**Background**

Small machine shops and test labs want one robot to serve two stations without a fence or a second robot. They buy from a catalogue, install it themselves and have no robot specialist. We need a six-axis collaborative arm that rides on a motor-driven floor track, with a cabinet for the track's drive. The arm's controller and pendant already exist. The controller supplies 48 V at up to 20 A, RS-485, CANopen and a two-channel stop circuit.

**Goals**

- Carry 12.5 kg, gripper included, and hold it 1,150 mm from the shoulder axis.
- Turn every joint at 100 degrees a second or more.
- Serve stations 450 mm apart and move between them within 1 s.
- Sense contact forces of up to 80 N at the tool, and give the gripper 24 V at 1 A.
- Hold the load on every axis if the supply fails.

**Constraints**

- 150 sets a year. This is a premium product: safety and long service come before price, but cost still counts.
- The track is at most 1.5 m long. The arm's mounting face is at most 250 mm above the floor, so that the arm reaches low crates.
- The arm weighs at most 40 kg, so that two people can lift it.
- Indoor workshop, with dust and splashes: IP54 for the arm.
- The tool face follows ISO 9409-1-50-4-M6. The arm must also fit pedestals already in use, with four M8 screws on a 170 mm circle.
- The track's drive is rated 1,000 W, on single-phase 230 V.
- The maker is a small machine builder. It can pay for simple patterns and small moulds, but not for large hardened tools. Fitters assemble everything with hand tools.

---

## What the load asks of each joint

The worst case is the arm stretched level. Links of 612.7 and 571.55 mm plus a wrist offset of 119.85 mm reach 1,304 mm. At the required 1,150 mm the elbow is still bent by about 59°, clear of the straight position where the arm loses a direction of motion.

At 1,150 mm the payload asks 12.5 × 9.81 × 1.15 = 141 Nm of the shoulder. The arm's own weight adds at most about 132 Nm, an estimate until the links are weighed.

| Joint | Needed | Motor through 100:1 | Reducer's average limit |
|---|---|---|---|
| Shoulder | 273 Nm | 325 Nm | about 281 Nm |
| Elbow, forearm level and tool face farthest out | about 140 Nm | 148 Nm | about 140 Nm |
| Wrists, payload at the tool face | 12.5 × 9.81 × 0.167 = 20 Nm | 38 Nm | not limiting |

Fully stretched, the shoulder holds about 292 Nm, or 298 with the tool face turned farthest out. The motor can do that, but the reducer should not do it for long.

## Moving 60 kg half a metre

Arm, payload and carriage weigh about 60 kg. At 3 m/s² they need 60 × 3 = 180 N plus friction, and 450 mm takes 2 × √(0.45 / 3) = 0.77 s.

| Drive | At the brief's limits | Verdict |
|---|---|---|
| Toothed belt, motor at the end | 650 N rated, 1,900 N peak | chosen |
| Ball screw, 20 mm lead | 0.9 m/s means 2,700 rpm; a 1 m screw with a 17 mm core is safe to about 2,600 | needs a thicker or steeper screw, and a cover |
| Rack and pinion | motor and gearbox, 9.7 kg, ride on the carriage | more moving mass, and motor cables in the chain |

A 1 kW servo and a 10:1 gearbox turn a pulley of 27 teeth, 270 mm a turn. The 50 mm AT10 belt is drawn to 2,000 N, above the drive's 1,900 N limit. It returns through the hollow beam, where it takes no floor space.

The beam's length is a sum: 500 stroke + 410 carriage + 2 × (25 overtravel + 20 buffer) = 1,000 mm. With the pulley heads the track is 1,306 mm long.

Four ball blocks run on two size 25 rails, 112 mm apart. A 300 Nm tilt across the track puts 300 / 0.112 / 2 = 1,340 N on each block. The height adds up to 28 + 83 + 33 + 21 + 50 = 215 mm at the arm's foot. The last 50 mm is a riser that joins the foot's 170 mm circle to the carriage's M10 screws.

## One joint layout in three sizes

A planetary gearbox with 3 arcminutes of play would move the tool by 1,150 × 0.00087 = 1.0 mm. Strain wave gears avoid that play, and they leave the middle open for wires. Each joint stacks a crossed-roller bearing, the gear, a frameless motor, a brake, encoders and a drive board.

A single joint size would save parts, but a large joint weighs about 6 kg more than a wrist. Three of those at 1.2 m would add 3 × 6 × 9.81 × 1.2 = 212 Nm at the shoulder. So there are three sizes: two large joints, one medium and three small.

## Holding on when the power goes

In each joint a spring drops a pin between the six spokes of a steel star. The star is clamped between friction linings, so a hard catch slips instead of breaking the gear. The large brake slips at 2 × 0.35 × 320 N × 0.0198 m × 100, or about 440 Nm. That is above the 298 Nm to be held, and below the 550 Nm of tilt that the base bearing is rated for, which has to bear the shoulder brake's slip; a 465 N spring would bring it about 640 Nm. The small brake slips at 2 × 0.35 × 60 × 0.0166 × 100 = 70 Nm. A wrist has 20 Nm to hold, and the next wrist's bearing is rated for 90; a 120 N spring would bring it 139. One spoke pitch is 60° of motor shaft, or 0.6° at the joint.

The large brake's slip torque is also the upper arm's hardest load. Its tube, 107.95 mm across with a 3.175 mm wall, has a section modulus of 26,600 mm³ and sees 440,000 / 26,600 = 17 MPa. The welded zone yields at about 115 MPa.

On the track, two switches each see a flag 75 mm before the stroke ends. With the overtravel, 100 mm remain for a quick stop. The motor has its own brake.

## Shapes that 150 sets can pay for

| Pieces | Material | Process and what it asks |
|---|---|---|
| Beam, chain tray | 6063-T6 | extruded; one constant section, rail seats milled afterwards |
| Joint housings, elbow bend | A356 | sand cast round one core, then machined |
| Arm foot, output flanges, tool end | 6061-T6 | turned, then drilled on the mill |
| Link tubes and their ends | 6061-T6 | sawn and turned, welded, spigots finished after welding |
| Carriage, riser, pulley heads | 6061-T6 | milled from plate or block |
| Motor shafts, wire sleeves | 42CrMo4 | turned; sleeves hardened and ground |
| Brake stars, pressure rings | stainless 304 | laser cut flat |
| Caps | PC-ABS | injection moulded in three small moulds |
| Cabinet box and door | DC01 | laser cut, bent, welded, powder coated |

Die-cast housings would need the large tools that the brief rules out. Milling them from solid would turn most of each block into chips.

Links join by a spigot in a neck with radial countersunk screws. An outside flange with axial screws would stand proud of the arm, where it could pinch a hand. The countersinks lie 0.1 mm off the threads, so tightening draws the faces together. A rubber band covers the screws.

Motors, reducers, bearings, encoders, rails, belt, cable chain, force sensor and cabinet gear are bought.

## Wires through six turning joints

Supply and bus run from board to board through the hollow shafts. The smallest sleeve has a 12 mm bore. The supply plug measures 9.9 × 5.2 mm, 11.2 mm across its corners, so it passes through with its wires attached. Loose, fine-stranded wire takes the twist. A cable chain beside the beam brings supply, bus and air to the carriage.

## Building it and keeping it running

1. Level and clamp the beam, then fit rails, blocks and pulley heads.
2. Fit the carriage, lay in and tension the belt, then add gearbox, motor, tray and chain.
3. Fit riser and foot. Build each joint on the bench and join the arm from the foot outward.
4. Thread and plug the wires, and close the caps.
5. Build the cabinet, set it beside the track and connect its cables.

With a cap off, all the board's plugs can be reached. The belt clamps lie clear of the riser, so the belt is changed with the arm in place. A cartridge and a nipple feed grease to all four ball blocks.

## Check against the brief

| Target | Verdict |
|---|---|
| 12.5 kg held at 1,150 mm | to be tested; on estimated masses the shoulder needs 273 Nm of 281, and the elbow can need all of its 140 |
| 100°/s at every joint | met with light loads: 120 at base and shoulder, 180 at the others; full load at long reach must go slower, which stays open until that speed is worked out and the buyer is asked |
| Stations 450 mm apart | met: 500 mm stroke |
| Two stations without a fence | missed: the track must first stop for people by itself |
| Move within 1 s | met by calculation, with the arm folded: 0.77 s, before settling; missed in other poses, at 0.45 / 0.25 = 1.8 s or more, so the buyer must say whether folding first will do |
| Sense 80 N | met up to 125 mm from the sensor, where 80 N sideways reaches its 10 Nm limit; it must be tared again when the load or its tilt changes |
| 24 V, 1 A at the tool | met: 1.5 A |
| Hold without power | met at rest, with 440, 300 and 70 Nm against 298, 140 and 20, after a sag of up to 0.6° at each arm joint, and more while its brake slips; how far it slips, and a catch in motion, are to be tested |
| Track up to 1.5 m | met: 1,306 mm |
| Mounting face up to 250 mm | met: 215 mm |
| Arm up to 40 kg | to be tested; estimated at 33 kg |
| IP54 | to be tested; the arm's foot needs a seal underneath, which isn't in the model yet |
| Tool face and pedestal pattern | met: four M6 on 50 mm, four M8 on 170 mm |
| 230 V, 1,000 W track drive | met: 1 kW servo on 230 V |
| 48 V at 20 A | met only because the controller plans moves within it |
| No large hardened tools, hand assembly | met, with a hand press for the bearings; the extrusion dies are hardened, but small |
| Cost | not costed |
| Long service | not shown: the life of reducers, belt, welds and twisting wires has to be worked out and tested |
| Installed by the buyer | not shown: levelling, grouting and setting up have to be tried by people who aren't robot specialists |

Weak spots, all to be put right before release:

- Torque reserve at shoulder and elbow is small. The controller must slow full-load moves at long reach. If the weighed links bring either joint above its reducer's limit, it needs a larger reducer or lighter links.
- The joints have no hard stops, so their range depends on encoders and software. An overrun could tear the wires: stops must be added, or a safe range limit shown in the controller.
- The large brake holds the stretched arm only while its linings' friction stays above about 0.24, and spares the base bearing only below about 0.43. At full stretch 440 − 298 = 142 Nm are left to stop a falling arm, where a 465 N spring would leave 342, so it sinks further. Tests must show that the large and small brakes slip below the bearings' ratings and still catch the load. How much of the base brake's slip reaches the elbow's bearing, rated for 150 Nm, has to be calculated.
- A 1,000 N quick stop slows the moving 60 kg at up to 1,000 / 60 = 17 m/s². With the loaded arm stretched across the track, that asks about 292 / 9.81 × 17 = 506 Nm of the base joint, above its 330 Nm limit. Fast travel therefore needs the arm folded. A user can forget that, so the arm's controller allows it only in poses where such a stop keeps every joint within its limit. In all others it holds the track to 0.25 m/s and sets the drive's quick stop to 3 m/s². That stop takes 0.25² / (2 × 3) = 0.010 m and asks 292 / 9.81 × 3 = 89 Nm of the base joint. If the supply fails or someone presses the stop button, the motor's brake stops the track harder, from 0.25 m/s at most with the arm stretched, but from up to full speed with it folded; what the joints bear in both cases has to be worked out from that brake's torque, then tested.
- Repeatability and contact force on people still have to be measured. The belt can push someone with 1,900 N and only the tool senses contact, so a safety laser scanner must stop the track before anyone reaches it, and moves will wait while people stand near. Its range has to be worked out from the time that the track takes to stop and from the arm's reach. So has its place, since beam and cabinet block its view, and its connection to the safety relay. The model that follows doesn't have this scanner, and that holds up its release.

design.py (build123d, millimetres) builds the pieces and their assembly, and ends with product, the parts list, where each made piece names the folder of its shop programs. Its other words: bodies: what moves as one, the first standing still; joins: how the copies of a body hold; joints: a tree, each at 0 in the pose drawn; stops: copies that meet at the end of a range; loops: pins that close a linkage; couples: gears, screws, belts and cables; cables: drawn only; order: each copy with the way it comes from, and how far; show: about six seconds of the product at work; stands: false if it is held, hung or bolted down; mounted: what a wall, door or bench holds; beside: lies by the product; yearly: how many are made in a year; spec: the ratings, loads, sizes and flows of such a product; drives: what moves each axis; tools: tool points with their payload. Part 1 of 5:

FILE: design.py
"""Six-axis collaborative arm on a belt-driven track, with the track's drive cabinet."""
from collections import namedtuple
from functools import cache
from math import acos, atan2, cos, degrees, dist, pi, radians, sin, tan
from types import SimpleNamespace

from build123d import *

X, Y, Z = Vector(1, 0, 0), Vector(0, 1, 0), Vector(0, 0, 1)
STANDING = (Align.CENTER, Align.CENTER, Align.MIN)
CUT = Mode.SUBTRACT

# Screws: pitch, clearance hole, counterbore, head and key by thread size (ISO 4762, ISO 7380, DIN 965, ISO 4032).
# On track and arm they are set with medium thread locker, which also seals the threads that open into a gear's grease.
PITCH = {3: 0.5, 4: 0.7, 5: 0.8, 6: 1, 8: 1.25, 10: 1.5, 12: 1.75, 16: 1.5}
CLEAR = {3: 3.4, 4: 4.5, 5: 5.5, 6: 6.6, 8: 9, 10: 11, 12: 13}
SINK = {3: 6, 4: 8, 5: 9.5, 6: 11, 8: 14, 10: 17}
CAP_HEAD = {3: (5.5, 2.5), 4: (7, 3), 5: (8.5, 4), 6: (10, 5), 8: (13, 6), 10: (16, 8)}
BUTTON_HEAD = {4: (7.6, 2.2, 2.5), 5: (9.5, 2.75, 3)}
FLAT_HEAD, UNDER_FLUSH = {3: (5.6, 2.8), 4: (7.5, 3.9)}, 0.2
NUT = {5: (8, 4.7), 6: (10, 5.2), 8: (13, 6.8), 12: (18, 10.8)}
Washer = namedtuple("Washer", "name bore outside t")  # serrated, under screws that clamp less than their diameter
LOCK_WASHERS = {3: Washer("Lock washer M3", 3.2, 5.5, 0.45), 4: Washer("Lock washer M4", 4.3, 8, 0.5), 5: Washer("Lock washer", 5.3, 10, 0.6),
                6: Washer("Lock washer M6", 6.4, 10, 0.7), 8: Washer("Lock washer M8", 8.4, 13, 0.8)}
DOWEL_PLAY, DOWEL_SLOT_H, DOWEL_SLOT_R = 1, 11, {4: 1.8, 6: 2.5, 8: 3}  # a dowel's slot: room at each end, depth, and corners by the dowel's size
LEAD_IN = -0.5  # a corner's third number: a radius, or, if negative, a chamfer
SLIP, TIGHT, DRIVEN, BOND, SEAM_PLAY, LINK_PLAY = 0.01, 0.006, 0.015, 0.025, 0.025, 0.05  # on the radius: pilot or sliding ring, bearing journal, pressed tube, bonded seat, turned and milled spigot in its neck

# Beam, rails and feet
BEAM_L, BEAM_W, BEAM_Z0, BEAM_Z1 = 1000, 160, 28, 111
SIDE = BEAM_W / 2
SLOTS = ((48.5, 8.5, 3, 14, 6), (70, 6, 2, 11, 5), (90, 6, 2, 11, 5))  # height, opening, lip, width and depth behind it
DATUM_H = 1.5  # shoulder that the rails are set against
BEAM_SCREWS, BEAM_SINK = [(y, z) for y in (-68, 68) for z in (36, 103)], 3
RAIL_Y, RAIL_W, RAIL_H, RAIL_PITCH = 56, 23, 18, 60  # size 25 profile rail
RAIL_HOLE, RAIL_SINK = 7, (11, 9)  # as such rails are drilled for M6
RAIL_SCREWS = [RAIL_PITCH * k for k in range(-8, 9)]
BLOCK_X, BLOCK_H, BLOCK_HOLES = 145, 33, 35
FOOT_X, FOOT_W, FOOT_L, FOOT_H = 250, 100, 300, 20
LEVEL_Y, ANCHOR_X, PAD_D, PAD_H, GROUT = 128, 32, 30, 5, 3  # levelled on its pads, then grouted
CLAMP_W, CLAMP_TOP, CLAMP_Y, CLAMP_HEEL, CLAMP_TONGUE = 24, 50, 91, 5, 4
STRIP_L, SLOT_NOSE = 200, 1.8

# Carriage
STROKE, OVERTRAVEL = 500, 25
CARRIAGE_X = STROKE / 2
CARRIAGE_L, CARRIAGE_W, CARRIAGE_H, NOSE_R = 410, 186, 21, 12
CARRIAGE_Z = BEAM_Z1 + BLOCK_H
DECK = CARRIAGE_Z + CARRIAGE_H
WELL_X, WELL = 168, (40, 44, 4)  # shallow pocket behind each nose
RISER_W, RISER_H, RISER_R, RISER_HOLES, RISER_POCKET = 190, 50, 10, 80, (130, 38)
LUBE, LUBE_Y, LUBE_SCREW_X = (40, 22, 28), -82, 11
FLAG_X, FLAG_L, SLOW_ZONE, SENSOR_Y, SENSOR_Z = -150, 110, 75, 100, 108
SENSOR_XS = [FLAG_X + end * (STROKE / 2 - SLOW_ZONE + FLAG_L / 2) for end in (-1, 1)]  # each sees the flag from the start of its slow zone until the buffers are flat

# Belt drive: 50 AT10 belt on 27 teeth, 270 mm a turn
BELT_W, BELT_PITCH, BELT_BACK, TOOTH_H, TEETH = 50, 10, 2, 2.5, 27
PULLEY_R, PULLEY_W, PULLEY_X = 42.05, 54, 587.5
GRIP_L, GRIP_W, GRIP_H, GRIP_PLATE = 80, 63, 20, 3.42
GRIP_XS, GRIP_SCREWS, GRIP_TRAVEL, GRIP_SINK = (-157.5, 152.5), (30, 27.5), 10, 10  # clear of the riser, so the belt is set and changed with the arm on
PULLEY_Z = CARRIAGE_Z - GRIP_PLATE - BELT_BACK - PULLEY_R
BELT_ANCHOR_X, ANCHOR_L, ANCHOR_W, ANCHOR_H, ANCHOR_Y, TENSION_Z = 87.5, 25, 82, 26, 34, PULLEY_Z + PULLEY_R - 12
PLATE_T, HEAD_W, HEAD_OUT, HEAD_Z0, HEAD_Z1, HEAD_R = 20, 110, 65.5, BEAM_Z0 - PULLEY_Z, 160 - PULLEY_Z, 5
HEAD_IN = PULLEY_X - BEAM_L / 2 - PLATE_T
HEAD_SCREWS = [(y, z) for y in (-34, 34) for z in (-54, 54)]
HEAD_PIN_Y, HEAD_WINDOW, HEAD_PANEL = 42, (58, 96), (56, 12, 22, 1)
HEAD_BORE, COVER_D, COVER_T, COVER_SCREW_R, COVER_SCREW_A, COVER_SINK = 90, 105, 5, 48.5, 20, 3.5
PULLEY_BEARING, BEARING_Y, HEAD_SEAT, END_FLOAT = (55, HEAD_BORE, 18), 29, HEAD_BORE + 2 * SLIP, 0.3  # 6011; the outer rings slide in, and float between the covers
HUB_D, HUB_END, GEAR_SHAFT, KEY_W, KEY_TOP = 36, 66, 22, 6, 13.8  # DIN 6885 key
KEYWAY_W = KEY_W + 0.1  # the key slides in by hand; the shrink disc takes up the play
ADAPTER_COLLAR = COVER_T - 0.3  # it stays clear of the floor of the cover's recess, so that the adapter seats on its plate alone
ADAPTER_W, ADAPTER_T, ADAPTER_HOLES, BELL_D, BELL_END, BELL_WALL, BELL_BORE = 124, 15, 54, 104, 92, 10, 82
GEAR_PILOT, GEAR_CIRCLE, GEAR_END, MOTOR_HOLES, MOTOR_FLANGE = 50, 70, 222, 44, 14
BUFFER_YS, BUFFER_Z, BUFFER_D, BUFFER_L = (-13, 13), 151, 20, BEAM_L / 2 - STROKE / 2 - CARRIAGE_L / 2 - OVERTRAVEL

# Cable chain and tray
CHAIN_Y, CHAIN_W, CHAIN_H, CHAIN_PITCH, CHAIN_R, CHAIN_LINKS = 210, 91, 50, 56, 100, 12
CHAIN_LOW, CHAIN_FIXED_X, CHAIN_MOVING = 76, -90, (125, 271)
LINK_BEND, END_BEND, LINK_LUG = 38, 20, (-14.1, 24.2)  # how far a link bends on the one before, and on the fixed end; the corner that stops it
END_DROP, END_SCREWS = 26, [(-36, -26), (-36, 26)]
TRAY_X0, TRAY_X1, TRAY_W, TRAY_TOP, TRAY_T = -376, 380, 110, 151, 2.5
TRAY_RIB_Z, TRAY_RIB_W, TRAY_LIP = 126, 10, 3
TRAY_FLOOR = CHAIN_LOW - END_DROP
GLIDE_L, GLIDE_W, GLIDE_H, GLIDE_GAP, GLIDE_Z = 250, 4, 5, 2, TRAY_TOP - 21
TAPE_T = 1.1  # three strips to a wall, on foam tape that follows their growth in warm, damp air
TRAY_ARMS, TRAY_STUDS, ARM_T, ARM_W = (-326, 0, 326), (CHAIN_Y - 35, CHAIN_Y + 35), 4.76, 50
TIE_BAR, TIE_Z, BOX_X, BOX = 12.7, 120, TRAY_X0 + 17, (30, 96, 50)
BRACKET_X, BRACKET_W, BRACKET_T, BRACKET_Y = CARRIAGE_X - 150, 80, 4.76, (40, 120, 286)
BRACKET_TOP = CHAIN_MOVING[1] - END_DROP
BRACKET_SCREWS, COMB_Z = [(x, y) for x in (-32, 32) for y in (50, 85)], BRACKET_TOP - 17

SHOULDER_H, SHOULDER_OUT, UPPER_ARM, ELBOW_BACK, FOREARM = 180.7, 176, 612.7, 137, 571.55
WRIST_1, WRIST_2, WRIST_3 = 135.15, 119.85, 116.55
BASE_TURN, UPPER_LEAN, FORE_LEAN, WRIST_LEAN, WRIST_TURN, TOOL_TURN = 8, 17.5, -120, -44.5, 85, 0
BASE_D, BASE_SKIRT, BASE_CIRCLE, BASE_ROOM, BASE_PIN_A, BASE_SOCKET_Z = 190, 24, 170, 70, 22.5, 13
SCALLOP_R = 8
SLANT, CROWN_SLANT, FACET_SLANT, GAP, BAND_T, GASKET_T, CAP_WALL, CAP_FLOOR, BEAD = 20, 6, -2, 0.5, 2, 2, 2, 2, 2
SEAM_DRAW, SEAM_PIN, SEAM_PIN_Z, SEAM_SLOT = 0.1, (4, 10), 3.5, 6
BULKHEAD, GEAR_SEAT, PLATE, PLATE_PILOT, BOARD_T, SEAL_CORD, SLIDE_T = 10, 4, 4, 2, 1.6, 2, 1
FLANGE_PIN, FLANGE_PIN_SEAT, POST_RELIEF_R = (4, 12), 8, 8
POST_FLOOR = 1.5  # brass between a short spacer's thread and its stud
CUP_PINS, CUP_PIN_SINK = 4, 0.2  # dowels in each flexspline's boss, and how far their ends lie under its face
DIAPHRAGM_ROOT = 1.1  # a flexspline's diaphragm thickens toward its boss
SNAP_T, WAVE_H, SLEEVE_WALL, WIRE_EDGE_R, GUIDE_W, LIP_SEAL_W, OUTPUT_PILOT = 1, 1.2, 1.5, 1.5, 4, 3, 3
SOFT_WAVE_T = 0.9  # the wrists' soft wave spring lies flat before the gear's thrust can close the encoder's gap
BRAKE_ROOM, STAR_T, SPOKE_W, LINING_T, PRESSURE_T, DISC_SPRING_H, BRAKE_FLAT = 7, 1.52, 6, 0.8, 0.91, 1.2, 0.9
RATIO, DRIVE_FLAT, BRAKE_STROKE, BRAKE_A, STAR_POINTS = 100, 0.6, 2.5, 180, 6
HEAD_T, READ_GAP, TRACK_T, SET_SCREW_A = 2, 0.5, 1.5, 200  # encoders

# Sockets on the drive boards: their body, how deep the plug enters and how far it stands out, and the pitch of its wires; the number and size of its large holes, and how far behind the mouth they lie
Socket = namedtuple("Socket", "what width length height nose out pitch holes", defaults=[(0, 0, 0)])
SOCKETS = {"Bus": Socket("XT30, 2 poles, 20 A", 9.9, 9, 5.2, 5.5, 8, 5, (2, 1.9, 13.1)), "Data": Socket("JST GH, 2 poles", 5.75, 4.05, 4.25, 3, 3, 1.25), "Brake": Socket("JST PH, 2 poles, 2 A", 7.9, 6, 5.5, 4.5, 2.3, 2),
           "Motor": Socket("MR60, 3 poles, 30 A", 20, 12, 8.2, 7, 11, 6, (3, 2.7, 17)), "Wrist motor": Socket("Nano-Fit, 3 poles, 8 A", 8.44, 8.46, 6, 6.5, 8, 2.5, (2, 1.7, 3.2))}


def module(**sizes):
    """A joint module, about its axis Z: the output looks down, the cap up, and the port along X at z = 0."""
    s = SimpleNamespace(**sizes)
    s.neck = s.r - BAND_T
    s.bore = s.neck - s.neck_wall
    s.spigot = s.band + 2
    s.screw_depth = s.band - FLAT_HEAD[s.radial[0]][0] / 2 - 0.5
    s.room = s.mouth - 1.5
    s.journal, s.ball_seat, s.ball_w = s.ball[0] / 2, s.ball[1] / 2 + SLIP, s.ball[2]
    s.guide = (s.sleeve, s.sleeve + 6, GUIDE_W)
    s.flat = s.journal - 1 - DRIVE_FLAT
    s.face = -s.seat + s.web + 1
    s.gear_z = s.face + s.race + s.cup
    s.cam = s.gear_z - s.spline + 1
    s.nose = s.cam - s.nose_clip[1] - 2.5
    s.floor = s.gear_z + BULKHEAD
    s.star = s.ledge - BRAKE_ROOM
    s.collar = s.star - LINING_T
    s.post = s.ball_w + 8
    s.board = s.ledge + PLATE + s.post
    s.tracks = s.board - HEAD_T - READ_GAP
    s.shaft_end = s.tracks - TRACK_T - 0.5
    s.cap_seat = s.board + BOARD_T + s.upper_post
    return s


# A screw set is (thread, length, count), a dowel (diameter, length), a circlip (groove, thickness)
# The brakes slip at 2 faces x 0.35 x brake_newtons x the linings' mean radius x 100: 440, 300 and 70 Nm, between the joints' peak and the gears' momentary torque.
# The large and the small one also slip below the tilt that the next joint's bearing is rated for.
LARGE = module(name="Large", r=75.5, seat=86, band=11, rim=58, top=87.5, inset=4, shoulder=8, blend=8, neck_wall=7, mouth=71.5, web=8, radial=(4, 12, 20),
               gear=32, gear_r=55, gear_circle=50, gear_screws=(5, 35, 16), gear_grip=8, race=18, cup=36, cup_r=41, spline=14, boss=(26, 4), tilt_nm=550,
               inner_r=52, hole_r=13, flange_circle=42, flange_screws=(6, 20, 12), cup_circle=20, cup_screws=(8, 12, 8), cup_pin_circle=22.5, cup_pin=(5, 10),
               stator_r=60, rotor_r=38, stack=41, hub_r=21, ledge=35, ball=(30, 42, 7), ball_name=6806, preload=300, sleeve=17, brake_r=34, lead_r=47, lead_d=3.2, motor_socket="Motor",
               post_r=64, post_m=4, post_angles=(30, 90, 150, 210, 270, 330), plate_screws=(), upper_post=15, cap_screw=8, clip=(31.3, 1.5), nose_clip=(26.6, 1.5), stretch=1,
               motor="4.7 Nm at 25 A, 0.19 Nm/A, 2000 rpm", amperes=25, brake_newtons=320, grams=dict(stator=1300, rotor=410, circular=400, flex=150, wave=260, outer=750, inner=1040))
MEDIUM = module(name="Medium", r=59, seat=66, band=10, rim=38, top=66, inset=3.2, shoulder=7, blend=6, neck_wall=6, mouth=55, web=7, radial=(4, 12, 12),
                gear=25, gear_r=42.5, gear_circle=37.5, gear_screws=(4, 45, 16), gear_grip=7, race=18, cup=27, cup_r=31.5, spline=10, boss=(20, 3.5), tilt_nm=150,
                inner_r=31, hole_r=10, flange_circle=24.5, flange_screws=(5, 16, 12), cup_circle=15, cup_screws=(6, 12, 8), cup_pin_circle=17, cup_pin=(4, 10),
                stator_r=45, rotor_r=28.5, stack=27, hub_r=17, ledge=28, ball=(25, 37, 7), ball_name=6805, preload=200, sleeve=15, brake_r=27, lead_r=39, lead_d=2.4, motor_socket="Motor",
                post_r=49, post_m=3, post_angles=(60, 180, 300), plate_screws=(120, 240), upper_post=6, cap_screw=6, clip=(26.6, 1.5), nose_clip=(22, 1.2), stretch=1.2,
                motor="2.2 Nm at 18 A, 0.125 Nm/A, 3000 rpm", amperes=18, brake_newtons=260, grams=dict(stator=540, rotor=170, circular=180, flex=70, wave=130, outer=470, inner=330))
SMALL = module(name="Small", r=45, seat=61, band=8, rim=29, top=52, inset=2.5, shoulder=6, blend=8, neck_wall=5, mouth=41.5, web=6, radial=(3, 10, 8),
               gear=20, gear_r=35, gear_circle=31, gear_screws=(3, 40, 16), gear_grip=5, race=16, cup=24, cup_r=25.5, spline=8, boss=(16, 3), tilt_nm=90,
               inner_r=25, hole_r=8, flange_circle=19.5, flange_screws=(4, 12, 10), cup_circle=12, cup_screws=(5, 10, 8), cup_pin_circle=13.5, cup_pin=(3, 8),
               stator_r=32, rotor_r=20.5, stack=17, hub_r=17, ledge=21, ball=(25, 32, 4), ball_name=6705, preload=60, sleeve=15, brake_r=24.5, lead_r=29, lead_d=1.4, motor_socket="Wrist motor",
               post_r=35.5, post_m=3, post_angles=(60, 180, 300), plate_screws=(120, 240), upper_post=5, cap_screw=5, clip=(26.6, 1.5), nose_clip=(22, 1.2), stretch=0.9,
               motor="0.55 Nm at 4.4 A, 6.5 A peak, 0.125 Nm/A, 3000 rpm", amperes=6.5, brake_newtons=60, grams=dict(stator=190, rotor=40, circular=120, flex=40, wave=70, outer=350, inner=200))
RACE_R, RACE_CIRCLE, RACE_SCREWS, RACE_SINK, CARRIER_T = 67.5, 61.5, (5, 20, 16), 6, 9  # the large output bearing on its carrier
LARGE_PORT, MEDIUM_PORT = SHOULDER_OUT - LARGE.seat, 72
SHORT_PORT, LONG_PORT = WRIST_2 - SMALL.seat, WRIST_1 - SMALL.seat
BASE_H = SHOULDER_H - LARGE.seat
BEND_R, BEND_IN, BEND_OUT, BEND_WALL = 60, ELBOW_BACK - MEDIUM.seat, 80, 5
UPPER_TUBE, FORE_TUBE, TUBE_WALL, TUBE_LAP = 107.95, 85, 3.175, 8
UPPER_ENDS, FORE_ENDS = (32, 12), (26, 8)  # length of the flare and of the collar
UPPER_TUBE_L = UPPER_ARM - LARGE_PORT - MEDIUM_PORT - sum(UPPER_ENDS)
FORE_TUBE_L = FOREARM - BEND_OUT - SHORT_PORT - sum(FORE_ENDS)
TOOL_L = WRIST_3 - SMALL.seat
TOOL_WALL, TOOL_NOSE, TOOL_SOCKET_Z, SENSOR_D, SENSOR_H, SENSOR_CIRCLES = (25, 29), 48.5, 18, 60, 14, (25.5, 21)
SENSOR_SINK, FLANGE_PILOT = 7.5, (20, 2)
FLANGE_D, FLANGE_CIRCLE, FLANGE_RECESS = 63, 50, (31.5, 6)  # ISO 9409-1-50-4-M6
FLANGE_T = TOOL_L - TOOL_WALL[1] - SENSOR_H

# Cabinet, about the middle of its front's lower edge
CABINET_AT, CABINET_W, CABINET_H, CABINET_D, SHEET = Vector(-212, 778, 24), 500, 500, 280, 1.52
OPENING, DOOR_W, DOOR_D, DOOR_GAP = 448, 494, 16, 2
HANDLE_PITCH, HANDLE_Y, HANDLE_H, HANDLE_SEAT, EYES = 120, 134, 52, 22, [(-205, 182), (205, 182)]
CABINET_FEET = [(x, y) for x in (-212, 212) for y in (45, 250)]
VENT_W, VENT_HOLE, VENTS = 152, 125, ((-1, 144, 117), (1, 144, 390))
INLET, GLANDS = (52, 177), [(122, 61), (82, 61), (42, 61)]
GLAND_CABLE = 8
SWITCH_AT, LAMP_AT, LATCHES, HINGE_ZS = (0, 395), (0, 248), [(-198, 399), (-198, 101)], (90, 410)
BACK_W, BACK_T, BACK_OFF, BACK_HOLES = 430, 2.28, 12, 200
DIN_RAIL, DIN_Z, RIVET_NUT = 380, 385, (6, 10)
WALL_UNITS = {"Servo drive": (60, 170, 70, 190, 170), "Mains filter": (-40, 170, 50, 130, 60), "Braking resistor": (-140, 170, 40, 170, 25), "Earth bar": (160, 150, 14, 70, 14)}  # x, z, width, height, depth
DIN_UNITS = {"Breaker": (-150, 36, 70), "Power supply": (-85, 50, 115), "Safety relay": (-15, 23, 110), "Network interface": (45, 30, 95), "Terminal block": (130, 80, 45)}  # x, width, depth
EARTH_AT, DOOR_EARTH_AT, LOCK_WASHER_T, LUG_T = (-190, 200), (130, 250), LOCK_WASHERS[5].t, 0.8
DOOR_CLIP_SPOTS, WALL_CLIP_SPOTS = [(110, 395, 0), (195, 300, 90)], [(110, 280)]  # x, z and turn; y, z


# ---------------------------------------------------------------- sketches and holes that many pieces share
def outline(points, plane=Plane.XY):
    """A closed sketch through (u, v) corners, each rounded or chamfered by its third number."""
    turn = sum(a[0] * b[1] - b[0] * a[1] for a, b in zip(points, [*points[1:], points[0]]))
    with BuildSketch(plane) as sketch:
        Polygon(*[p[:2] for p in (points if turn > 0 else points[::-1])], align=None)
        for size in {p[2] for p in points if len(p) > 2 and p[2]}:
            corners = [v for v in sketch.vertices() if any(p[2:] == (size,) and dist(p[:2], (v.X, v.Y)) < 1e-5 for p in points)]
            fillet(corners, size) if size > 0 else chamfer(corners, -size)
    return sketch.sketch


def oblong(u0, u1, v0, v1, corner=0):
    return [(u0, v0, corner), (u1, v0, corner), (u1, v1, corner), (u0, v1, corner)]


def square(width, corner=0):
    return oblong(-width / 2, width / 2, -width / 2, width / 2, corner)


def mirrored(half):
    """A whole outline from its right half."""
    return [*half, *[(-p[0], *p[1:]) for p in half[::-1] if p[0]]]


def spin(profile, mode=Mode.ADD, plane=Plane.XZ, axis=Axis.Z):
    """Revolves an (r, z) profile."""
    revolve(outline(profile, plane), axis, mode=mode)


def slab(x0, x1, y0, y1, z0, z1, corner=0, mode=Mode.ADD):
    extrude(outline(oblong(x0, x1, y0, y1, corner), Plane.XY.offset(z0)), z1 - z0, mode=mode)


def rod(d, at, way, length, mode=Mode.ADD):
    with Locations(Plane(at, z_dir=way)):
        Cylinder(d / 2, length, align=STANDING, mode=mode)


def hexagon(flats):
    return [(flats / 2 / cos(pi / 6) * cos(k * pi / 3), flats / 2 / cos(pi / 6) * sin(k * pi / 3)) for k in range(6)]


def polar(r, angle, z=0):
    return Vector(r * cos(radians(angle)), r * sin(radians(angle)), z)


def circle_of(r, count, z=0, start=0):
    return [polar(r, start + k * 360 / count, z) for k in range(count)]


def dowel_slot(d, r, angle=0):
    """Where a pilot or a first dowel locates a piece, the dowel that clocks it stands in a slot along the line between them"""
    along, across = d / 2 + DOWEL_PLAY, d / 2 + SLIP
    return [(*tuple(Vector(u, v).rotate(Axis.Z, angle))[:2], corner) for u, v, corner in oblong(r - along, r + along, -across, across, DOWEL_SLOT_R[d])]


Bore = namedtuple("Bore", "at way d depth kind through sink")


def tapped(at, way, m, depth, through=False):
    return Bore(Vector(at), way, m, depth, "tap", through, None)


def reamed(at, way, d, depth, through=False):
    return Bore(Vector(at), way, d, depth, "ream", through, None)


def drilled(at, way, d, depth, through=True, sink=None):
    return Bore(Vector(at), way, d, depth, "drill", through, sink)


def passing(at, way, m, depth, sink=0):
    """A clearance hole for a screw, counterbored by sink."""
    return drilled(at, way, CLEAR[m], depth, True, (SINK[m], sink) if sink else None)


def countersunk(at, way, m, depth):
    """A clearance hole for a DIN 965 head, which lies a little under the face."""
    return drilled(at, way, CLEAR[m], depth, True, (FLAT_HEAD[m][0] + 2 * UNDER_FLUSH, None))


def pilot(hole):
    """Diameter and depth of the drilled hole under a thread or a reamed hole."""
    if hole.kind == "tap":
        return round(hole.d - PITCH[hole.d] + 0.01, 1), hole.depth + 3.5 * PITCH[hole.d]
    return hole.d - 0.2, hole.depth + 1


def drill(holes):
    rounds = {}
    for h in holes:
        steps = [(h.d, h.depth), h.sink, pilot(h) if h.kind != "drill" and not h.through else None]
        for size in filter(None, steps):
            rounds.setdefault(size, []).append(Plane(h.at, z_dir=h.way))
    for (d, depth), planes in rounds.items():
        with Locations(*planes):
            if depth:
                Cylinder(d / 2, depth, align=STANDING, mode=CUT)
            else:
                with Locations((0, 0, -1)):
                    Cone(d / 2 + 1, 1, d / 2, align=STANDING, mode=CUT)


def threads(holes):
    """The tapped holes of a bought part."""
    return [dict(male=False, d=h.d, pitch=PITCH[h.d], to=tuple(h.at + h.way * h.depth), **{"from": tuple(h.at)}) for h in holes if h.kind == "tap"]


def thread(d, pitch, z0, z1, male=True):
    return {"male": male, "d": d, "pitch": pitch, "from": (0, 0, z0), "to": (0, 0, z1)}


Folded = namedtuple("Folded", "line t radius width plane holes windows", defaults=((), ()))
EDGE_R = 2  # corners of a folded blank


def fold(f, corner=EDGE_R):
    """Sheet with square bends along its middle line, as wide to each side of its plane."""
    points = [Vector(*p) for p in f.line]
    ways = [(b - a).normalized() for a, b in zip(points, points[1:])]
    sides = []
    for side in (1, -1):
        out = [Z.cross(w) * (side * f.t / 2) for w in ways]
        bends = [(*tuple(p + a + b)[:2], f.radius + f.t * (side * u.cross(v).Z < 0)) for p, a, b, u, v in zip(points[1:], out, out[1:], ways, ways[1:])]
        sides.append([tuple(points[0] + out[0])[:2], *bends, tuple(points[-1] + out[-1])[:2]])
    with BuildPart() as sheet:
        extrude(outline(sides[0] + sides[1][::-1], f.plane), f.width / 2, both=True)
        if corner:
            tips = [f.plane.from_local_coords(p + Z * w) for p in (points[0], points[-1]) for w in (-f.width / 2, f.width / 2)]
            fillet([e for e in sheet.edges() if any((e.center() - tip).length < 1e-3 for tip in tips)], corner)
        drill(f.holes)
        for at, way, width in f.windows:
            extrude(outline(square(width, 3), Plane(at, x_dir=Z, z_dir=way)), f.t, mode=CUT)
    return sheet.part


def turned(profile, holes=()):
    with BuildPart() as piece:
        spin(profile)
        drill(holes)
    return piece.part


def ring(r0, r1, z0, z1, edge=0):
    return oblong(r0, r1, z0, z1, edge)


# ---------------------------------------------------------------- track
def beam_section(stock=0):
    """Outline and cavities in (y, z)."""
    side = [(SIDE, BEAM_Z0, 2)]
    for z, opening, lip, width, depth in SLOTS:
        half = [(SIDE, opening / 2), (SIDE - lip, opening / 2), (SIDE - lip, width / 2), (SIDE - lip - depth, width / 2)]
        side += [(y, z - h) for y, h in half] + [(y, z + h) for y, h in half[::-1]]
    shoulder = RAIL_Y - RAIL_W / 2 - stock
    side += [(SIDE, BEAM_Z1 + stock), (shoulder + 2 * stock, BEAM_Z1 + stock), (shoulder + 2 * stock, BEAM_Z1 + DATUM_H)]
    wing = [(35, 34), (58, 34), (65, 44), (65, 92), (61, 98), (35, 98)]
    return mirrored(side), [mirrored([(27, 34), (30, 37), (30, 103), (27, 106)]), wing, [(-y, z) for y, z in wing]]


def beam_holes():
    top = [tapped((x, y, BEAM_Z1), -Z, 6, 13.5, True) for x in RAIL_SCREWS for y in (-RAIL_Y, RAIL_Y)]
    return top + [tapped((end * BEAM_L / 2, y, z), X * -end, 8, 22) for end in (-1, 1) for y, z in BEAM_SCREWS]


def make_beam():
    outer, cavities = beam_section()
    with BuildPart() as beam:
        extrude(outline(outer, Plane.YZ), BEAM_L / 2, both=True)
        for cavity in cavities:
            extrude(outline(cavity, Plane.YZ), BEAM_L / 2, both=True, mode=CUT)
        drill(beam_holes())
    return beam.part


def foot_holes():
    holes = []
    for side in (-1, 1):
        holes += [tapped((0, side * CLAMP_Y, FOOT_H), -Z, 8, FOOT_H - GROUT, True), tapped((0, side * LEVEL_Y, FOOT_H), -Z, 12, FOOT_H - GROUT, True)]
        holes += [passing((x, side * LEVEL_Y, FOOT_H), -Z, 10, FOOT_H - GROUT) for x in (-ANCHOR_X, ANCHOR_X)]
    return holes


def make_foot():
    with BuildPart() as foot:
        slab(-FOOT_W / 2, FOOT_W / 2, -FOOT_L / 2, FOOT_L / 2, GROUT, FOOT_H, 4)
        slab(-FOOT_W / 2, FOOT_W / 2, 1 - SIDE, SIDE - 1, FOOT_H, BEAM_Z0)
        drill(foot_holes())
        with Locations((0, -LEVEL_Y), (0, LEVEL_Y)):  # room for the levelling pads
            Cylinder(PAD_D / 2 + 0.5, PAD_H + 1, align=STANDING, mode=CUT)
    return foot.part


CLAMP_LIP = SLOTS[0][0] - SLOTS[0][1] / 2


def clamp_holes():
    return [passing((0, CLAMP_Y, CLAMP_TOP), -Z, 8, CLAMP_TOP - FOOT_H, 9)]


def make_beam_clamp():
    """Its tongue bears in the beam's lowest slot, its heel on the foot."""
    outer = SIDE + CLAMP_W
    section = [(SIDE, FOOT_H + 2), (outer - CLAMP_HEEL, FOOT_H + 2), (outer - CLAMP_HEEL, FOOT_H), (outer, FOOT_H), (outer, CLAMP_TOP),
               (SIDE - CLAMP_TONGUE, CLAMP_TOP), (SIDE - CLAMP_TONGUE, CLAMP_LIP), (SIDE, CLAMP_LIP)]
    with BuildPart() as clamp:
        extrude(outline(section, Plane.YZ), FOOT_W / 2, both=True)
        drill(clamp_holes())
    return clamp.part


def rail_section(play=0):
    w = RAIL_W / 2 + play
    return mirrored([(w, 0), (w, 5), (w - 3, 7.5 - play), (w - 3, 10.5 - play), (w, 13 - play), (w, RAIL_H - 1.5 + play), (w - 1.5, RAIL_H + play)])


def make_rail():
    with BuildPart() as rail:
        extrude(outline(rail_section(), Plane.YZ), BEAM_L / 2, both=True)
        drill([drilled((x, 0, RAIL_H), -Z, RAIL_HOLE, RAIL_H, sink=RAIL_SINK) for x in RAIL_SCREWS])
    return rail.part


def block_holes():
    return [tapped((x, y, BLOCK_H), -Z, 6, 9) for x, y, _ in square(BLOCK_HOLES)]


def make_ball_block():
    with BuildPart() as block:
        slab(-29.5, 29.5, -24, 24, 7, BLOCK_H)
        slab(-41.5, 41.5, -23, 23, 7.5, BLOCK_H - 1, 1)  # end caps with seals
        extrude(outline(rail_section(0.04), Plane.YZ), 45, both=True, mode=CUT)
        drill(block_holes())
    return block.part


def end_plate_face():
    return mirrored([(SIDE, BEAM_Z0, 3), (SIDE, BEAM_Z1 + DATUM_H, 3), (HEAD_W / 2, BEAM_Z1 + DATUM_H, 8), (HEAD_W / 2, PULLEY_Z + HEAD_Z1, 1)])


BELT_SLOTS = [oblong(-BELT_W / 2 - 1, BELT_W / 2 + 1, z - 6, z + 6, 4) for z in (PULLEY_Z - PULLEY_R, PULLEY_Z + PULLEY_R)]  # they keep the belt on its pulleys
HEAD_FACE, HEAD_SLOT = Plane((-PLATE_T, 0, PULLEY_Z), x_dir=Y, z_dir=X), dowel_slot(6, HEAD_PIN_Y)


def end_plate_holes():
    """The beam lies at x = 0, the head at -PLATE_T."""
    return [*[passing((-PLATE_T, y, z), X, 8, PLATE_T, BEAM_SINK) for y, z in BEAM_SCREWS], *[passing((0, y, PULLEY_Z + z), -X, 8, PLATE_T, 8.5) for y, z in HEAD_SCREWS],
            reamed((0, -HEAD_PIN_Y, PULLEY_Z), -X, 6, PLATE_T, True), *[tapped((0, y, BUFFER_Z), -X, 5, 10) for y in BUFFER_YS]]


def make_end_plate():
    with BuildPart() as plate:
        extrude(outline(end_plate_face(), Plane.YZ), -PLATE_T)
        for slot in BELT_SLOTS:
            extrude(outline(slot, Plane.YZ), -PLATE_T, mode=CUT)
        extrude(outline(HEAD_SLOT, HEAD_FACE), DOWEL_SLOT_H, mode=CUT)
        drill(end_plate_holes())
    return plate.part


HEAD_SIDE = [(HEAD_IN, HEAD_Z0), (HEAD_IN, HEAD_Z1), (-HEAD_OUT, HEAD_Z1, HEAD_R), (-HEAD_OUT, HEAD_Z0, HEAD_R)]


def head_panels():
    """The shallow panel that runs over the head's top, in (x, y), and down its end, in (y, z)."""
    width, top_margin, end_margin, _ = HEAD_PANEL
    return oblong(-HEAD_OUT - 10, HEAD_IN - top_margin, -width / 2, width / 2, 6), oblong(-width / 2, width / 2, HEAD_Z0 + end_margin, HEAD_Z1 + 10, 6)


def head_holes():
    holes = [tapped((HEAD_IN, y, z), -X, 8, 15) for y, z in HEAD_SCREWS] + [reamed((HEAD_IN, y, 0), -X, 6, 10) for y in (-HEAD_PIN_Y, HEAD_PIN_Y)]
    for side in (-1, 1):
        face = side * HEAD_W / 2
        holes += [tapped((x, face, z), Y * -side, 6, 11) for pitch in (ADAPTER_HOLES, 45) for x, z, _ in square(2 * pitch)]
        holes += [drilled((x, face, 0), Y * -side, 4, 6, False) for x in (-57, 57)]
        holes += [tapped((p.X, face - side * COVER_T, p.Y), Y * -side, 3, 7) for p in circle_of(COVER_SCREW_R, 2, start=side * COVER_SCREW_A)]
    return holes


def make_pulley_head():
    """About its pulley's axis, the beam toward +X."""
    top, end = head_panels()
    with BuildPart() as head:
        extrude(outline(HEAD_SIDE, Plane.XZ), HEAD_W / 2, both=True)
        rod(HEAD_SEAT, (0, -HEAD_W / 2, 0), Y, HEAD_W, CUT)
        for side in (-1, 1):
            rod(COVER_D, (0, side * HEAD_W / 2, 0), Y * -side, COVER_T, CUT)
        chamfer([e for e in head.edges().filter_by(GeomType.CIRCLE) if e.is_closed and abs(e.radius - HEAD_SEAT / 2) < 1e-4], 1)
        extrude(outline(oblong(-HEAD_WINDOW[0] / 2, HEAD_WINDOW[0] / 2, -HEAD_WINDOW[1] / 2, HEAD_WINDOW[1] / 2, 10), Plane.YZ), HEAD_IN, mode=CUT)
        extrude(outline(top, Plane.XY.offset(HEAD_Z1)), -HEAD_PANEL[3], mode=CUT)
        extrude(outline(end, Plane.YZ.offset(-HEAD_OUT)), HEAD_PANEL[3], mode=CUT)
        drill(head_holes())
    return head.part


SPIGOT = HEAD_W / 2 - BEARING_Y - PULLEY_BEARING[2] - END_FLOAT / 2  # from the head's face in to the bearing's outer ring
COVER_SPIGOT = [(BELL_BORE / 2, -SPIGOT), (HEAD_BORE / 2 - 0.05, -SPIGOT, LEAD_IN), (HEAD_BORE / 2 - 0.05, -COVER_T), (COVER_D / 2 - 0.1, -COVER_T, LEAD_IN)]
COVER_PROFILE = [(0, -COVER_T), (BELL_BORE / 2, -COVER_T), *COVER_SPIGOT, (COVER_D / 2 - 0.1, 0, -1), (0, 0)]


def cover_holes():
    return [passing(p, -Z, 3, COVER_T, COVER_SINK) for p in circle_of(COVER_SCREW_R, 2)]


def make_head_cover():
    return turned(COVER_PROFILE, cover_holes())


BELL_L = BELL_END - HEAD_W / 2
COLLAR_Y, COLLAR_W = HUB_END - 16, 16


def adapter_holes():
    return [*[passing((x, y, ADAPTER_T), -Z, 6, ADAPTER_T, 7) for x, y, _ in square(2 * ADAPTER_HOLES)],
            *[passing(p, -Z, 6, BELL_WALL) for p in circle_of(GEAR_CIRCLE / 2, 4, BELL_L, 45)],
            drilled((0, -ADAPTER_W / 2, 6), Y, 8, (ADAPTER_W - BELL_BORE) / 2 + 1)]  # key's way to the shrink collar


def make_gearbox_adapter():
    with BuildPart() as adapter:
        slab(-ADAPTER_W / 2, ADAPTER_W / 2, -ADAPTER_W / 2, ADAPTER_W / 2, 0, ADAPTER_T, 4)
        rod(BELL_D, (0, 0, 0), Z, BELL_L)
        rod(COVER_D - 0.2, (0, 0, 0), -Z, ADAPTER_COLLAR)
        rod(HEAD_BORE - 0.04, (0, 0, 0), -Z, SPIGOT)
        rod(BELL_BORE, (0, 0, -SPIGOT), Z, SPIGOT + BELL_L - BELL_WALL, CUT)
        rod(GEAR_PILOT, (0, 0, 0), Z, BELL_L, CUT)
        drill(adapter_holes())
    return adapter.part


def pulley_teeth():
    """The section of AT10 pulley bar, with a groove on +Y."""
    groove = [(3.7, (PULLEY_R ** 2 - 3.7 ** 2) ** 0.5), (2.6, PULLEY_R - TOOTH_H - 0.1)]
    groove += [(-u, v) for u, v in groove[::-1]]
    return [tuple(Vector(*p).rotate(Axis.Z, k * 360 / TEETH))[:2] for k in range(TEETH) for p in groove]


def pulley_profile(driven):
    journal, end = PULLEY_BEARING[0] / 2 + TIGHT, BEARING_Y + PULLEY_BEARING[2]
    side = [(PULLEY_R, PULLEY_W / 2), (journal + 3.5, PULLEY_W / 2), (journal + 3.5, BEARING_Y), (journal, BEARING_Y), (journal, end, -1)]
    hub = [(HUB_D / 2, end), (HUB_D / 2, HUB_END, -1), (GEAR_SHAFT / 2, HUB_END, LEAD_IN)] if driven else [(GEAR_SHAFT / 2, end, LEAD_IN)]
    return [(GEAR_SHAFT / 2, -end, LEAD_IN), *[(p[0], -p[1], *p[2:]) for p in side[::-1]], *side, *hub]


def pulley(driven):
    with BuildPart() as wheel:
        spin([p for p in pulley_profile(driven) if p[0] < PULLEY_R])
        extrude(outline(pulley_teeth()), PULLEY_W / 2, both=True)
        rod(GEAR_SHAFT, (0, 0, -HUB_END), Z, 2 * HUB_END, CUT)
        if driven:
            slab(0, KEY_TOP, -KEYWAY_W / 2, KEYWAY_W / 2, -HUB_END, HUB_END, mode=CUT)
    return wheel.part


def make_drive_pulley():
    return pulley(True)


def make_return_pulley():
    return pulley(False)


def make_belt():
    """Its two ends, which lie in the clamps, are drawn joined"""
    pitch_r, run = TEETH * BELT_PITCH / 2 / pi, 2 * PULLEY_X
    half = run + pi * pitch_r

    def inside(s, r):
        turn, s = divmod(s % (2 * half), half)
        p = Vector(s - PULLEY_X, r) if s <= run else Vector(PULLEY_X, 0) + polar(r, 90 - degrees((s - run) / pitch_r))
        return tuple(p * (-1 if turn else 1))[:2]

    tooth = ((-3.6, PULLEY_R), (-2.6, PULLEY_R - TOOTH_H + 0.1), (2.6, PULLEY_R - TOOTH_H + 0.1), (3.6, PULLEY_R))
    with BuildPart() as belt:
        with BuildSketch(Plane.XZ):
            SlotCenterToCenter(run, 2 * (PULLEY_R + BELT_BACK))
        extrude(amount=BELT_W / 2, both=True)
        extrude(outline([inside(k * BELT_PITCH + s, r) for k in range(round(2 * half / BELT_PITCH)) for s, r in tooth], Plane.XZ), BELT_W / 2, both=True, mode=CUT)
    return belt.part


def gearbox_holes():
    return [*[tapped(p, Z, 6, 12) for p in circle_of(GEAR_CIRCLE / 2, 4, BELL_END, 45)], *[tapped((x, y, GEAR_END), -Z, 8, 18) for x, y, _ in square(2 * MOTOR_HOLES)]]


def make_gearbox_case():
    """Gearbox and motor lie along Z, measured from the middle of the beam; -Y is up."""
    with BuildPart() as case:
        spin([(0, BELL_END - 4), (GEAR_PILOT / 2 - SLIP, BELL_END - 4, LEAD_IN), (GEAR_PILOT / 2 - SLIP, BELL_END), (BELL_D / 2, BELL_END, LEAD_IN),
              (BELL_D / 2, 148, 8), (57, 160, 2), (57, 168), (0, 168)])
        slab(-58, 58, -58, 58, 168, GEAR_END, -13)
        rod(60.1, (0, 0, 130), Z, 40, CUT)
        rod(GEAR_SHAFT + 8.1, (0, 0, 150), -Z, 70, CUT)
        rod(40.1, (0, 0, 150), Z, GEAR_END - 150, CUT)
        rod(80, (0, 0, GEAR_END), -Z, 5, CUT)
        drill([*gearbox_holes(), drilled((0, -58, 192), Y, 14, 5)])
    return case.part


def make_gearbox_output():
    with BuildPart() as shaft:
        spin([(0, 32), (GEAR_SHAFT / 2 - SLIP, 32, -1), (GEAR_SHAFT / 2 - SLIP, BELL_END - 5), (GEAR_SHAFT / 2 + 4, BELL_END - 5), (GEAR_SHAFT / 2 + 4, 130.1), (30, 130.1), (30, 149.9), (0, 149.9)])
        slab(0, KEY_TOP - 0.3, SLIP - KEY_W / 2, KEY_W / 2 - SLIP, 35, HUB_END)
    return shaft.part


def make_gearbox_input():
    with BuildPart() as hub:
        spin([(0, 150.1), (30, 150.1), (30, 169.9), (20, 169.9), (20, GEAR_END - 8), (9.5, GEAR_END - 8, LEAD_IN), (9.5, GEAR_END - 42), (0, GEAR_END - 42)])
        slab(0, 12.3, -KEY_W / 2, KEY_W / 2, GEAR_END - 42, GEAR_END, mode=CUT)
    return hub.part


MOTOR_END = 320


def make_track_motor():
    flank = [(58, -34), (58, 34), (38, 38)]
    with BuildPart() as motor:
        slab(-60, 60, -60, 60, GEAR_END, GEAR_END + MOTOR_FLANGE, 12)
        rod(80 - 2 * SLIP, (0, 0, GEAR_END), -Z, 3)
        extrude(outline([tuple(Vector(*p).rotate(Axis.Z, a))[:2] for a in (0, 90, 180, 270) for p in flank], Plane.XY.offset(GEAR_END + MOTOR_FLANGE)), 66)
        spin([(0, 300), (53, 300), (53, 310, 3), (44, MOTOR_END, 3), (0, MOTOR_END)])
        with PolarLocations(58, 4):  # cooling pockets
            with Locations((0, -22, 268), (0, 22, 268)):
                Box(10, 11, 42, mode=CUT)
            with Locations((0, 0, 268)):
                Box(3, 18, 42, mode=CUT)
        slab(-66, -50, 18, 33, 256, 288, 3)  # brake release
        slab(20, 44, -20, 20, 300, MOTOR_END + 2, 3)  # sockets for power and brake, and for the encoder
        rod(50.2, (0, 0, GEAR_END + 6), Z, 70, CUT)
        rod(19.1, (0, 0, GEAR_END - 3), Z, 10, CUT)
        drill([passing((x, y, GEAR_END + MOTOR_FLANGE), -Z, 8, MOTOR_FLANGE) for x, y, _ in square(2 * MOTOR_HOLES)])
    return motor.part


def make_track_rotor():
    with BuildPart() as shaft:
        spin([(0, GEAR_END - 40), (9.5, GEAR_END - 40, LEAD_IN), (9.5, GEAR_END + 6.1), (25, GEAR_END + 6.1), (25, GEAR_END + 75.9), (0, GEAR_END + 75.9)])
        slab(0, 12, SLIP - KEY_W / 2, KEY_W / 2 - SLIP, GEAR_END - 38, GEAR_END - 10)
    return shaft.part


def make_shrink_collar():
    return turned(ring(HUB_D / 2 - 0.01, 33, COLLAR_Y, COLLAR_Y + COLLAR_W, -1))


def grip_slots():
    """The slots in the carriage in which the belt clamps slide: (x, y) of each."""
    return [(g + x, y) for g in GRIP_XS for x in (-GRIP_SCREWS[0], GRIP_SCREWS[0]) for y in (-GRIP_SCREWS[1], GRIP_SCREWS[1])]


BLOCK_SCREWS = [(bx + x, by + y) for bx in (-BLOCK_X, BLOCK_X) for by in (-RAIL_Y, RAIL_Y) for x, y, _ in square(BLOCK_HOLES)]
ANCHOR_SCREWS = [p[:2] for p in oblong(-BELT_ANCHOR_X, BELT_ANCHOR_X, -ANCHOR_Y, ANCHOR_Y)]
FLAG_SCREWS = [Vector(FLAG_X + x, CARRIAGE_W / 2, 12) for x in (-45, 45)]


def carriage_holes():
    top = CARRIAGE_H
    return [*[passing((x, y, top), -Z, 6, top, 8) for x, y in BLOCK_SCREWS], *[passing((x, y, top), -Z, 8, top, 9) for x, y in ANCHOR_SCREWS],
            *[passing((x, LUBE_Y, top), -Z, 5, top, 8) for x in (-LUBE_SCREW_X, LUBE_SCREW_X)],
            *[tapped((x, y, top), -Z, 10, top, True) for x, y, _ in square(2 * RISER_HOLES)], *[reamed((x, 0, top), -Z, 8, 10) for x in (-RISER_HOLES, RISER_HOLES)],
            *[tapped((BRACKET_X - CARRIAGE_X + x, y, top), -Z, 5, 12) for x, y in BRACKET_SCREWS], *[tapped(p, -Y, 4, 10) for p in FLAG_SCREWS]]


def make_carriage():
    with BuildPart() as carriage:
        extrude(outline(mirrored([(CARRIAGE_L / 2, 0), (CARRIAGE_L / 2, CARRIAGE_H, NOSE_R)]), Plane.XZ), CARRIAGE_W / 2, both=True)
        for x in (-WELL_X, WELL_X):
            slab(x - WELL[0] / 2, x + WELL[0] / 2, -WELL[1] / 2, WELL[1] / 2, CARRIAGE_H - WELL[2], CARRIAGE_H, 4, CUT)
        for width, depth in ((CLEAR[4], CARRIAGE_H), (SINK[4], GRIP_SINK)):
            with BuildSketch(Plane.XY.offset(CARRIAGE_H)):
                with Locations(*grip_slots()):
                    SlotCenterToCenter(GRIP_TRAVEL, width)
            extrude(amount=-depth, mode=CUT)
        drill(carriage_holes())
    return carriage.part


RISER_SLOT = dowel_slot(8, RISER_HOLES)


def riser_holes():
    return [*[passing((x, y, RISER_H), -Z, 10, RISER_H, 16) for x, y, _ in square(2 * RISER_HOLES)],
            *[tapped(p, -Z, 8, 18) for p in circle_of(BASE_CIRCLE / 2, 4, RISER_H, 45)], *[reamed(p, -Z, 8, 10) for p in circle_of(BASE_CIRCLE / 2, 2, RISER_H, BASE_PIN_A)],
            reamed((-RISER_HOLES, 0, 0), Z, 8, 12)]


def make_riser():
    with BuildPart() as riser:
        slab(-RISER_W / 2, RISER_W / 2, -RISER_W / 2, RISER_W / 2, 0, RISER_H, RISER_R)
        chamfer(riser.edges().group_by(Axis.Z)[-1], 1)
        rod(RISER_POCKET[0], (0, 0, 0), Z, RISER_POCKET[1], CUT)
        extrude(outline(RISER_SLOT), DOWEL_SLOT_H, mode=CUT)
        drill(riser_holes())
    return riser.part


GRIP_GROOVE, GRIP_CHANNEL = 7.6, BELT_W + 0.6
GRIP_BOLTS = [(x, y) for x in (-GRIP_SCREWS[0], GRIP_SCREWS[0]) for y in (-GRIP_SCREWS[1], GRIP_SCREWS[1])]
GRIP_GROOVES = [BELT_PITCH * k for k in range(-4, 5)]


def belt_clamp_holes():
    return [*[tapped((x, y, -TOOTH_H), -Z, 4, 8) for x, y in GRIP_BOLTS], passing((-GRIP_L / 2, 0, TENSION_Z - PULLEY_Z - PULLEY_R), X, 6, GRIP_L)]

def make_belt_clamp():
    """Its ribs, whose tops are z = 0, stand between the belt's teeth; their raised ends bear on the clamp plate"""
    with BuildPart() as clamp:
        slab(-GRIP_L / 2, GRIP_L / 2, -GRIP_W / 2, GRIP_W / 2, -GRIP_H, BELT_BACK)
        Box(GRIP_L, GRIP_CHANNEL, BELT_BACK, align=STANDING, mode=CUT)
        with Locations(*[(x, 0) for x in GRIP_GROOVES]):
            Box(GRIP_GROOVE, GRIP_W, 2 * TOOTH_H, mode=CUT)
        drill(belt_clamp_holes())
    return clamp.part


def clamp_plate_face():
    """A notch in its edge for each screw."""
    inner, edge, half = GRIP_SCREWS[1] - CLEAR[4] / 2, GRIP_W / 2, CLEAR[4] / 2
    notches = [p for x in (-GRIP_SCREWS[0], GRIP_SCREWS[0]) for p in ((x - half, edge, 0), (x - half, inner, 1.5), (x + half, inner, 1.5), (x + half, edge, 0))]
    side = [(-GRIP_L / 2, edge, EDGE_R), *notches, (GRIP_L / 2, edge, EDGE_R)]
    return [*side, *[(-x, -y, r) for x, y, r in side]]


def make_clamp_plate():
    with BuildPart() as plate:
        extrude(outline(clamp_plate_face()), GRIP_PLATE)
    return plate.part


ANCHOR_GAP = (BELT_W + 3, 10)


def anchor_holes():
    return [*[tapped((0, y, 0), -Z, 8, 15) for y in (-ANCHOR_Y, ANCHOR_Y)], tapped((-ANCHOR_L / 2, 0, TENSION_Z - CARRIAGE_Z), X, 6, ANCHOR_L, True)]


def make_belt_anchor():
    """It hangs under the carriage and takes a clamp's tension screw"""
    with BuildPart() as anchor:
        slab(-ANCHOR_L / 2, ANCHOR_L / 2, -ANCHOR_W / 2, ANCHOR_W / 2, -ANCHOR_H, 0)
        Box(ANCHOR_L, ANCHOR_GAP[0], 2 * ANCHOR_GAP[1], mode=CUT)
        drill(anchor_holes())
    return anchor.part


LUBE_Z, NIPPLE_X, OUTLET_Z = -17, 6, -7


def lube_holes():
    """Cartridge and nipple feed one gallery; a rising hole, plugged below, takes the grease to the distributor over the rail"""
    inlet, nipple, plug, outlet = (-LUBE[0] / 2, 0, LUBE_Z), (NIPPLE_X, -LUBE[1] / 2, LUBE_Z), (0, 0, -LUBE[2]), (0, LUBE[1] / 2, OUTLET_Z)
    return [*[tapped((x, 0, 0), -Z, 5, 8) for x in (-LUBE_SCREW_X, LUBE_SCREW_X)], drilled(inlet, X, 4, LUBE[0] / 2 + NIPPLE_X + 3, False), drilled(nipple, Y, 3, LUBE[1] / 2 + 1, False),
            drilled(plug, Z, 3, LUBE[2] + OUTLET_Z + 1.5, False), drilled(outlet, -Y, 3, LUBE[1] / 2 + 2, False),
            tapped(inlet, X, 6, 8), tapped(nipple, Y, 6, 7), tapped(plug, Z, 5, 6), tapped(outlet, -Y, 5, 6)]


def make_gallery_plug():
    """Its collar tightens on the block's underside"""
    with BuildPart() as plug:
        spin([(0, -5), (2.5, -5, LEAD_IN), (2.5, 0), (4, 0), (4, 2.5, LEAD_IN), (0, 2.5)])
        extrude(outline(hexagon(2.5), Plane.XY.offset(2.5)), -2.5, mode=CUT)
    return plug.part


def make_distributor():
    with BuildPart() as body:
        extrude(outline(hexagon(8)), 14)
        rod(5, (0, 0, 0), -Z, 5)
    return body.part


def make_lube_block():
    with BuildPart() as block:
        slab(-LUBE[0] / 2, LUBE[0] / 2, -LUBE[1] / 2, LUBE[1] / 2, -LUBE[2], 0)
        drill(lube_holes())
    return block.part


def make_lubricator():
    return turned([(0, -6), (3, -6), (3, 0), (11, 0, -1), (11, 38, 4), (0, 38)])


def make_grease_nipple():
    with BuildPart() as nipple:
        extrude(outline(hexagon(7)), 3)
        spin([(0, -5), (3, -5), (3, 1), (2.2, 4), (2.2, 6), (3.2, 7.5), (2, 10), (0, 10)])
    return nipple.part


def make_buffer():
    """A barrel of elastomer that gives half its length."""
    r = BUFFER_D / 2
    return turned([(0, -8), (2.5, -8), (2.5, 0), (r - 2, 0), (r, BUFFER_L / 2, 20), (r - 2, BUFFER_L, 1), (r - 6, BUFFER_L), (r - 6, 4), (0, 4)])


def make_floor_anchor():
    """Drawn through the grout down to the floor's surface"""
    return turned([(0, -FOOT_H), (5, -FOOT_H), (5, 0), (10, 0), (10, 6.5, -1), (4, 6.5), (4, 3), (0, 3)])


def make_levelling_pad():
    return turned(ring(0, PAD_D / 2, 0, PAD_H))


def make_slot_strip():
    half, lip = SLOTS[0][1] / 2, SLOTS[0][2]
    with BuildPart() as strip:
        extrude(outline([(v, u) for u, v in mirrored([(half, 0), (half, -lip), (half + 0.5, -lip), (half - 0.5, -lip - 2), (half - 1, -lip - 2), (half - 1, -1)])], Plane.YZ), (STRIP_L - 1) / 2, both=True)
    return strip.part


def make_slot_nut():
    with BuildPart() as nut:
        slab(-6, 6, -5.25, 5.25, -4.5, 0)
        slab(-6, 6, -2.9, 2.9, 0, SLOT_NOSE)
        rod(5, (0, 0, SLOT_NOSE), -Z, 4.5 + SLOT_NOSE, CUT)
    return nut.part


# ---------------------------------------------------------------- cable chain, its tray and brackets
def chain_pins(travel):
    """(x, z) of the chain's pins from its fixed end on, with the carriage moved by travel."""
    end, middle_z = (CHAIN_MOVING[0] + travel, CHAIN_MOVING[1]), CHAIN_LOW + CHAIN_R

    def halve(low, high, short):
        for _ in range(36):
            low, high = ((low + high) / 2, high) if short((low + high) / 2) else (low, (low + high) / 2)
        return low

    def pins(middle):
        start = atan2(end[1] - middle_z, end[0] - middle) - acos(min(1, CHAIN_R / dist(end, (middle, middle_z))))
        tangent = (middle + CHAIN_R * cos(start), middle_z + CHAIN_R * sin(start))
        run = dist(end, tangent)

        def at(s):
            a = start - (s - run) / CHAIN_R
            if s < run:
                return tuple(e + (t - e) * s / run for e, t in zip(end, tangent))
            return (middle + CHAIN_R * cos(a), middle_z + CHAIN_R * sin(a)) if a > -pi / 2 else (middle + (a + pi / 2) * CHAIN_R, CHAIN_LOW)

        found, s = [end], 0
        for _ in range(CHAIN_LINKS):
            s = halve(s + CHAIN_PITCH - 1, s + CHAIN_PITCH + 3, lambda t: dist(at(t), found[0]) < CHAIN_PITCH)
            found.insert(0, at(s))
        return found

    return pins(halve(end[0] + 45, end[0] + STROKE, lambda middle: pins(middle)[0][0] < CHAIN_FIXED_X))


def chain_headings(travel):
    pins = chain_pins(travel)
    return [(degrees(atan2(b[1] - a[1], b[0] - a[0])) + 90) % 360 - 90 for a, b in zip(pins, pins[1:])]


def chain_bends(travel):
    headings = [0, *chain_headings(travel)]
    return [b - a for a, b in zip(headings, headings[1:])]


def chain_cheeks(x0, x1, eye, outer, z0=-CHAIN_H / 2):
    """Both side plates of half a link: an outer one has the eye, an inner one the pin, whose end shows in it."""
    y0, y1 = (CHAIN_W / 2 - 3.8, CHAIN_W / 2) if outer else (CHAIN_W / 2 - 8, CHAIN_W / 2 - 4.2)
    for side in (-1, 1):
        slab(x0, x1, *sorted((side * y0, side * y1)), z0, CHAIN_H / 2)
        rod(CHAIN_H, (eye, side * y0, 0), Y * side, y1 - y0)
        rod(12.4, (eye, side * y0, 0), Y * side, y1 - y0, CUT) if outer else rod(12, (eye, side * y1, 0), Y * side, 3.6)


def make_chain_link():
    """Its stops against bending backward, which carry the upper run, are left undrawn"""
    half = CHAIN_PITCH / 2
    with BuildPart() as link:
        chain_cheeks(0, half + 2, 0, True)
        chain_cheeks(half - 2, CHAIN_PITCH, CHAIN_PITCH, False)
        for y in (-CHAIN_W / 2, CHAIN_W / 2 - 3.8):  # lugs that meet the link before at the tightest bend
            extrude(outline([(0, 10), (0, CHAIN_H / 2), LINK_LUG, (-19, 10)], Plane.XZ.offset(-y)), -3.8)
        with Locations((half, CHAIN_W / 2 - 4), (half, 4 - CHAIN_W / 2)):
            Box(4, 4, CHAIN_H)
        with Locations((half, 0, CHAIN_H / 2 - 2), (half, 0, 2 - CHAIN_H / 2)):  # crossbars
            Box(20, CHAIN_W - 12, 4)
        with Locations((half - 4, CHAIN_W / 2), (half - 4, -CHAIN_W / 2)):  # the slit in each side
            Box(1.5, 2, 24, mode=CUT)
    return link.part


def chain_end(outer):
    """A mounting link about its pin: tapered cheeks, a sole and a comb for cable ties."""
    with BuildPart() as end:
        chain_cheeks(-50, 0, 0, outer, -END_DROP + 2)
        extrude(outline([(-51, -14), (-51, 26), (-18, 26), (-24, 8)], Plane.XZ), CHAIN_W / 2, both=True, mode=CUT)
        if not outer:
            nose = Vector(*LINK_LUG).rotate(Axis.Z, END_BEND).X - 0.1
            for y in (-CHAIN_W / 2, CHAIN_W / 2 - 6):  # stops for the first link
                extrude(outline([(-34, 2 - END_DROP), (-26, 2 - END_DROP), (-26, 15), (nose, 15), (nose, 22), (-34, 22)], Plane.XZ.offset(-y)), -6)
        slab(-50, -28, -CHAIN_W / 2, CHAIN_W / 2, -END_DROP, -END_DROP + 6)
        with Locations(*[(-56, y, -END_DROP + 4) for y in range(-30, 31, 12)]):
            Box(14, 8, 8)
        drill([passing((x, y, -END_DROP + 6), -Z, 5, 6) for x, y in END_SCREWS])
    return end.part


def make_chain_fixed_end():
    return chain_end(False)


def make_chain_moving_end():
    return chain_end(True)


BOX_SCREWS = [(BOX_X, CHAIN_Y + y) for y in (-20, 20)]
TIE_X, TRAY_X = TRAY_X0 + TIE_BAR / 2 + 1, (TRAY_X0 + TRAY_X1) / 2
ARM_Z = TRAY_FLOOR - TRAY_T - ARM_T
TRAY_ARM = Folded([(SIDE + ARM_T / 2, 100), (SIDE + ARM_T / 2, ARM_Z + ARM_T / 2), (CHAIN_Y + 62, ARM_Z + ARM_T / 2)], ARM_T, 7, ARM_W, Plane.YZ,
                  [*[passing((0, SIDE, slot[0]), Y, 5, ARM_T) for slot in SLOTS[1:]], *[passing((0, y, ARM_Z), Z, 6, ARM_T) for y in TRAY_STUDS]])
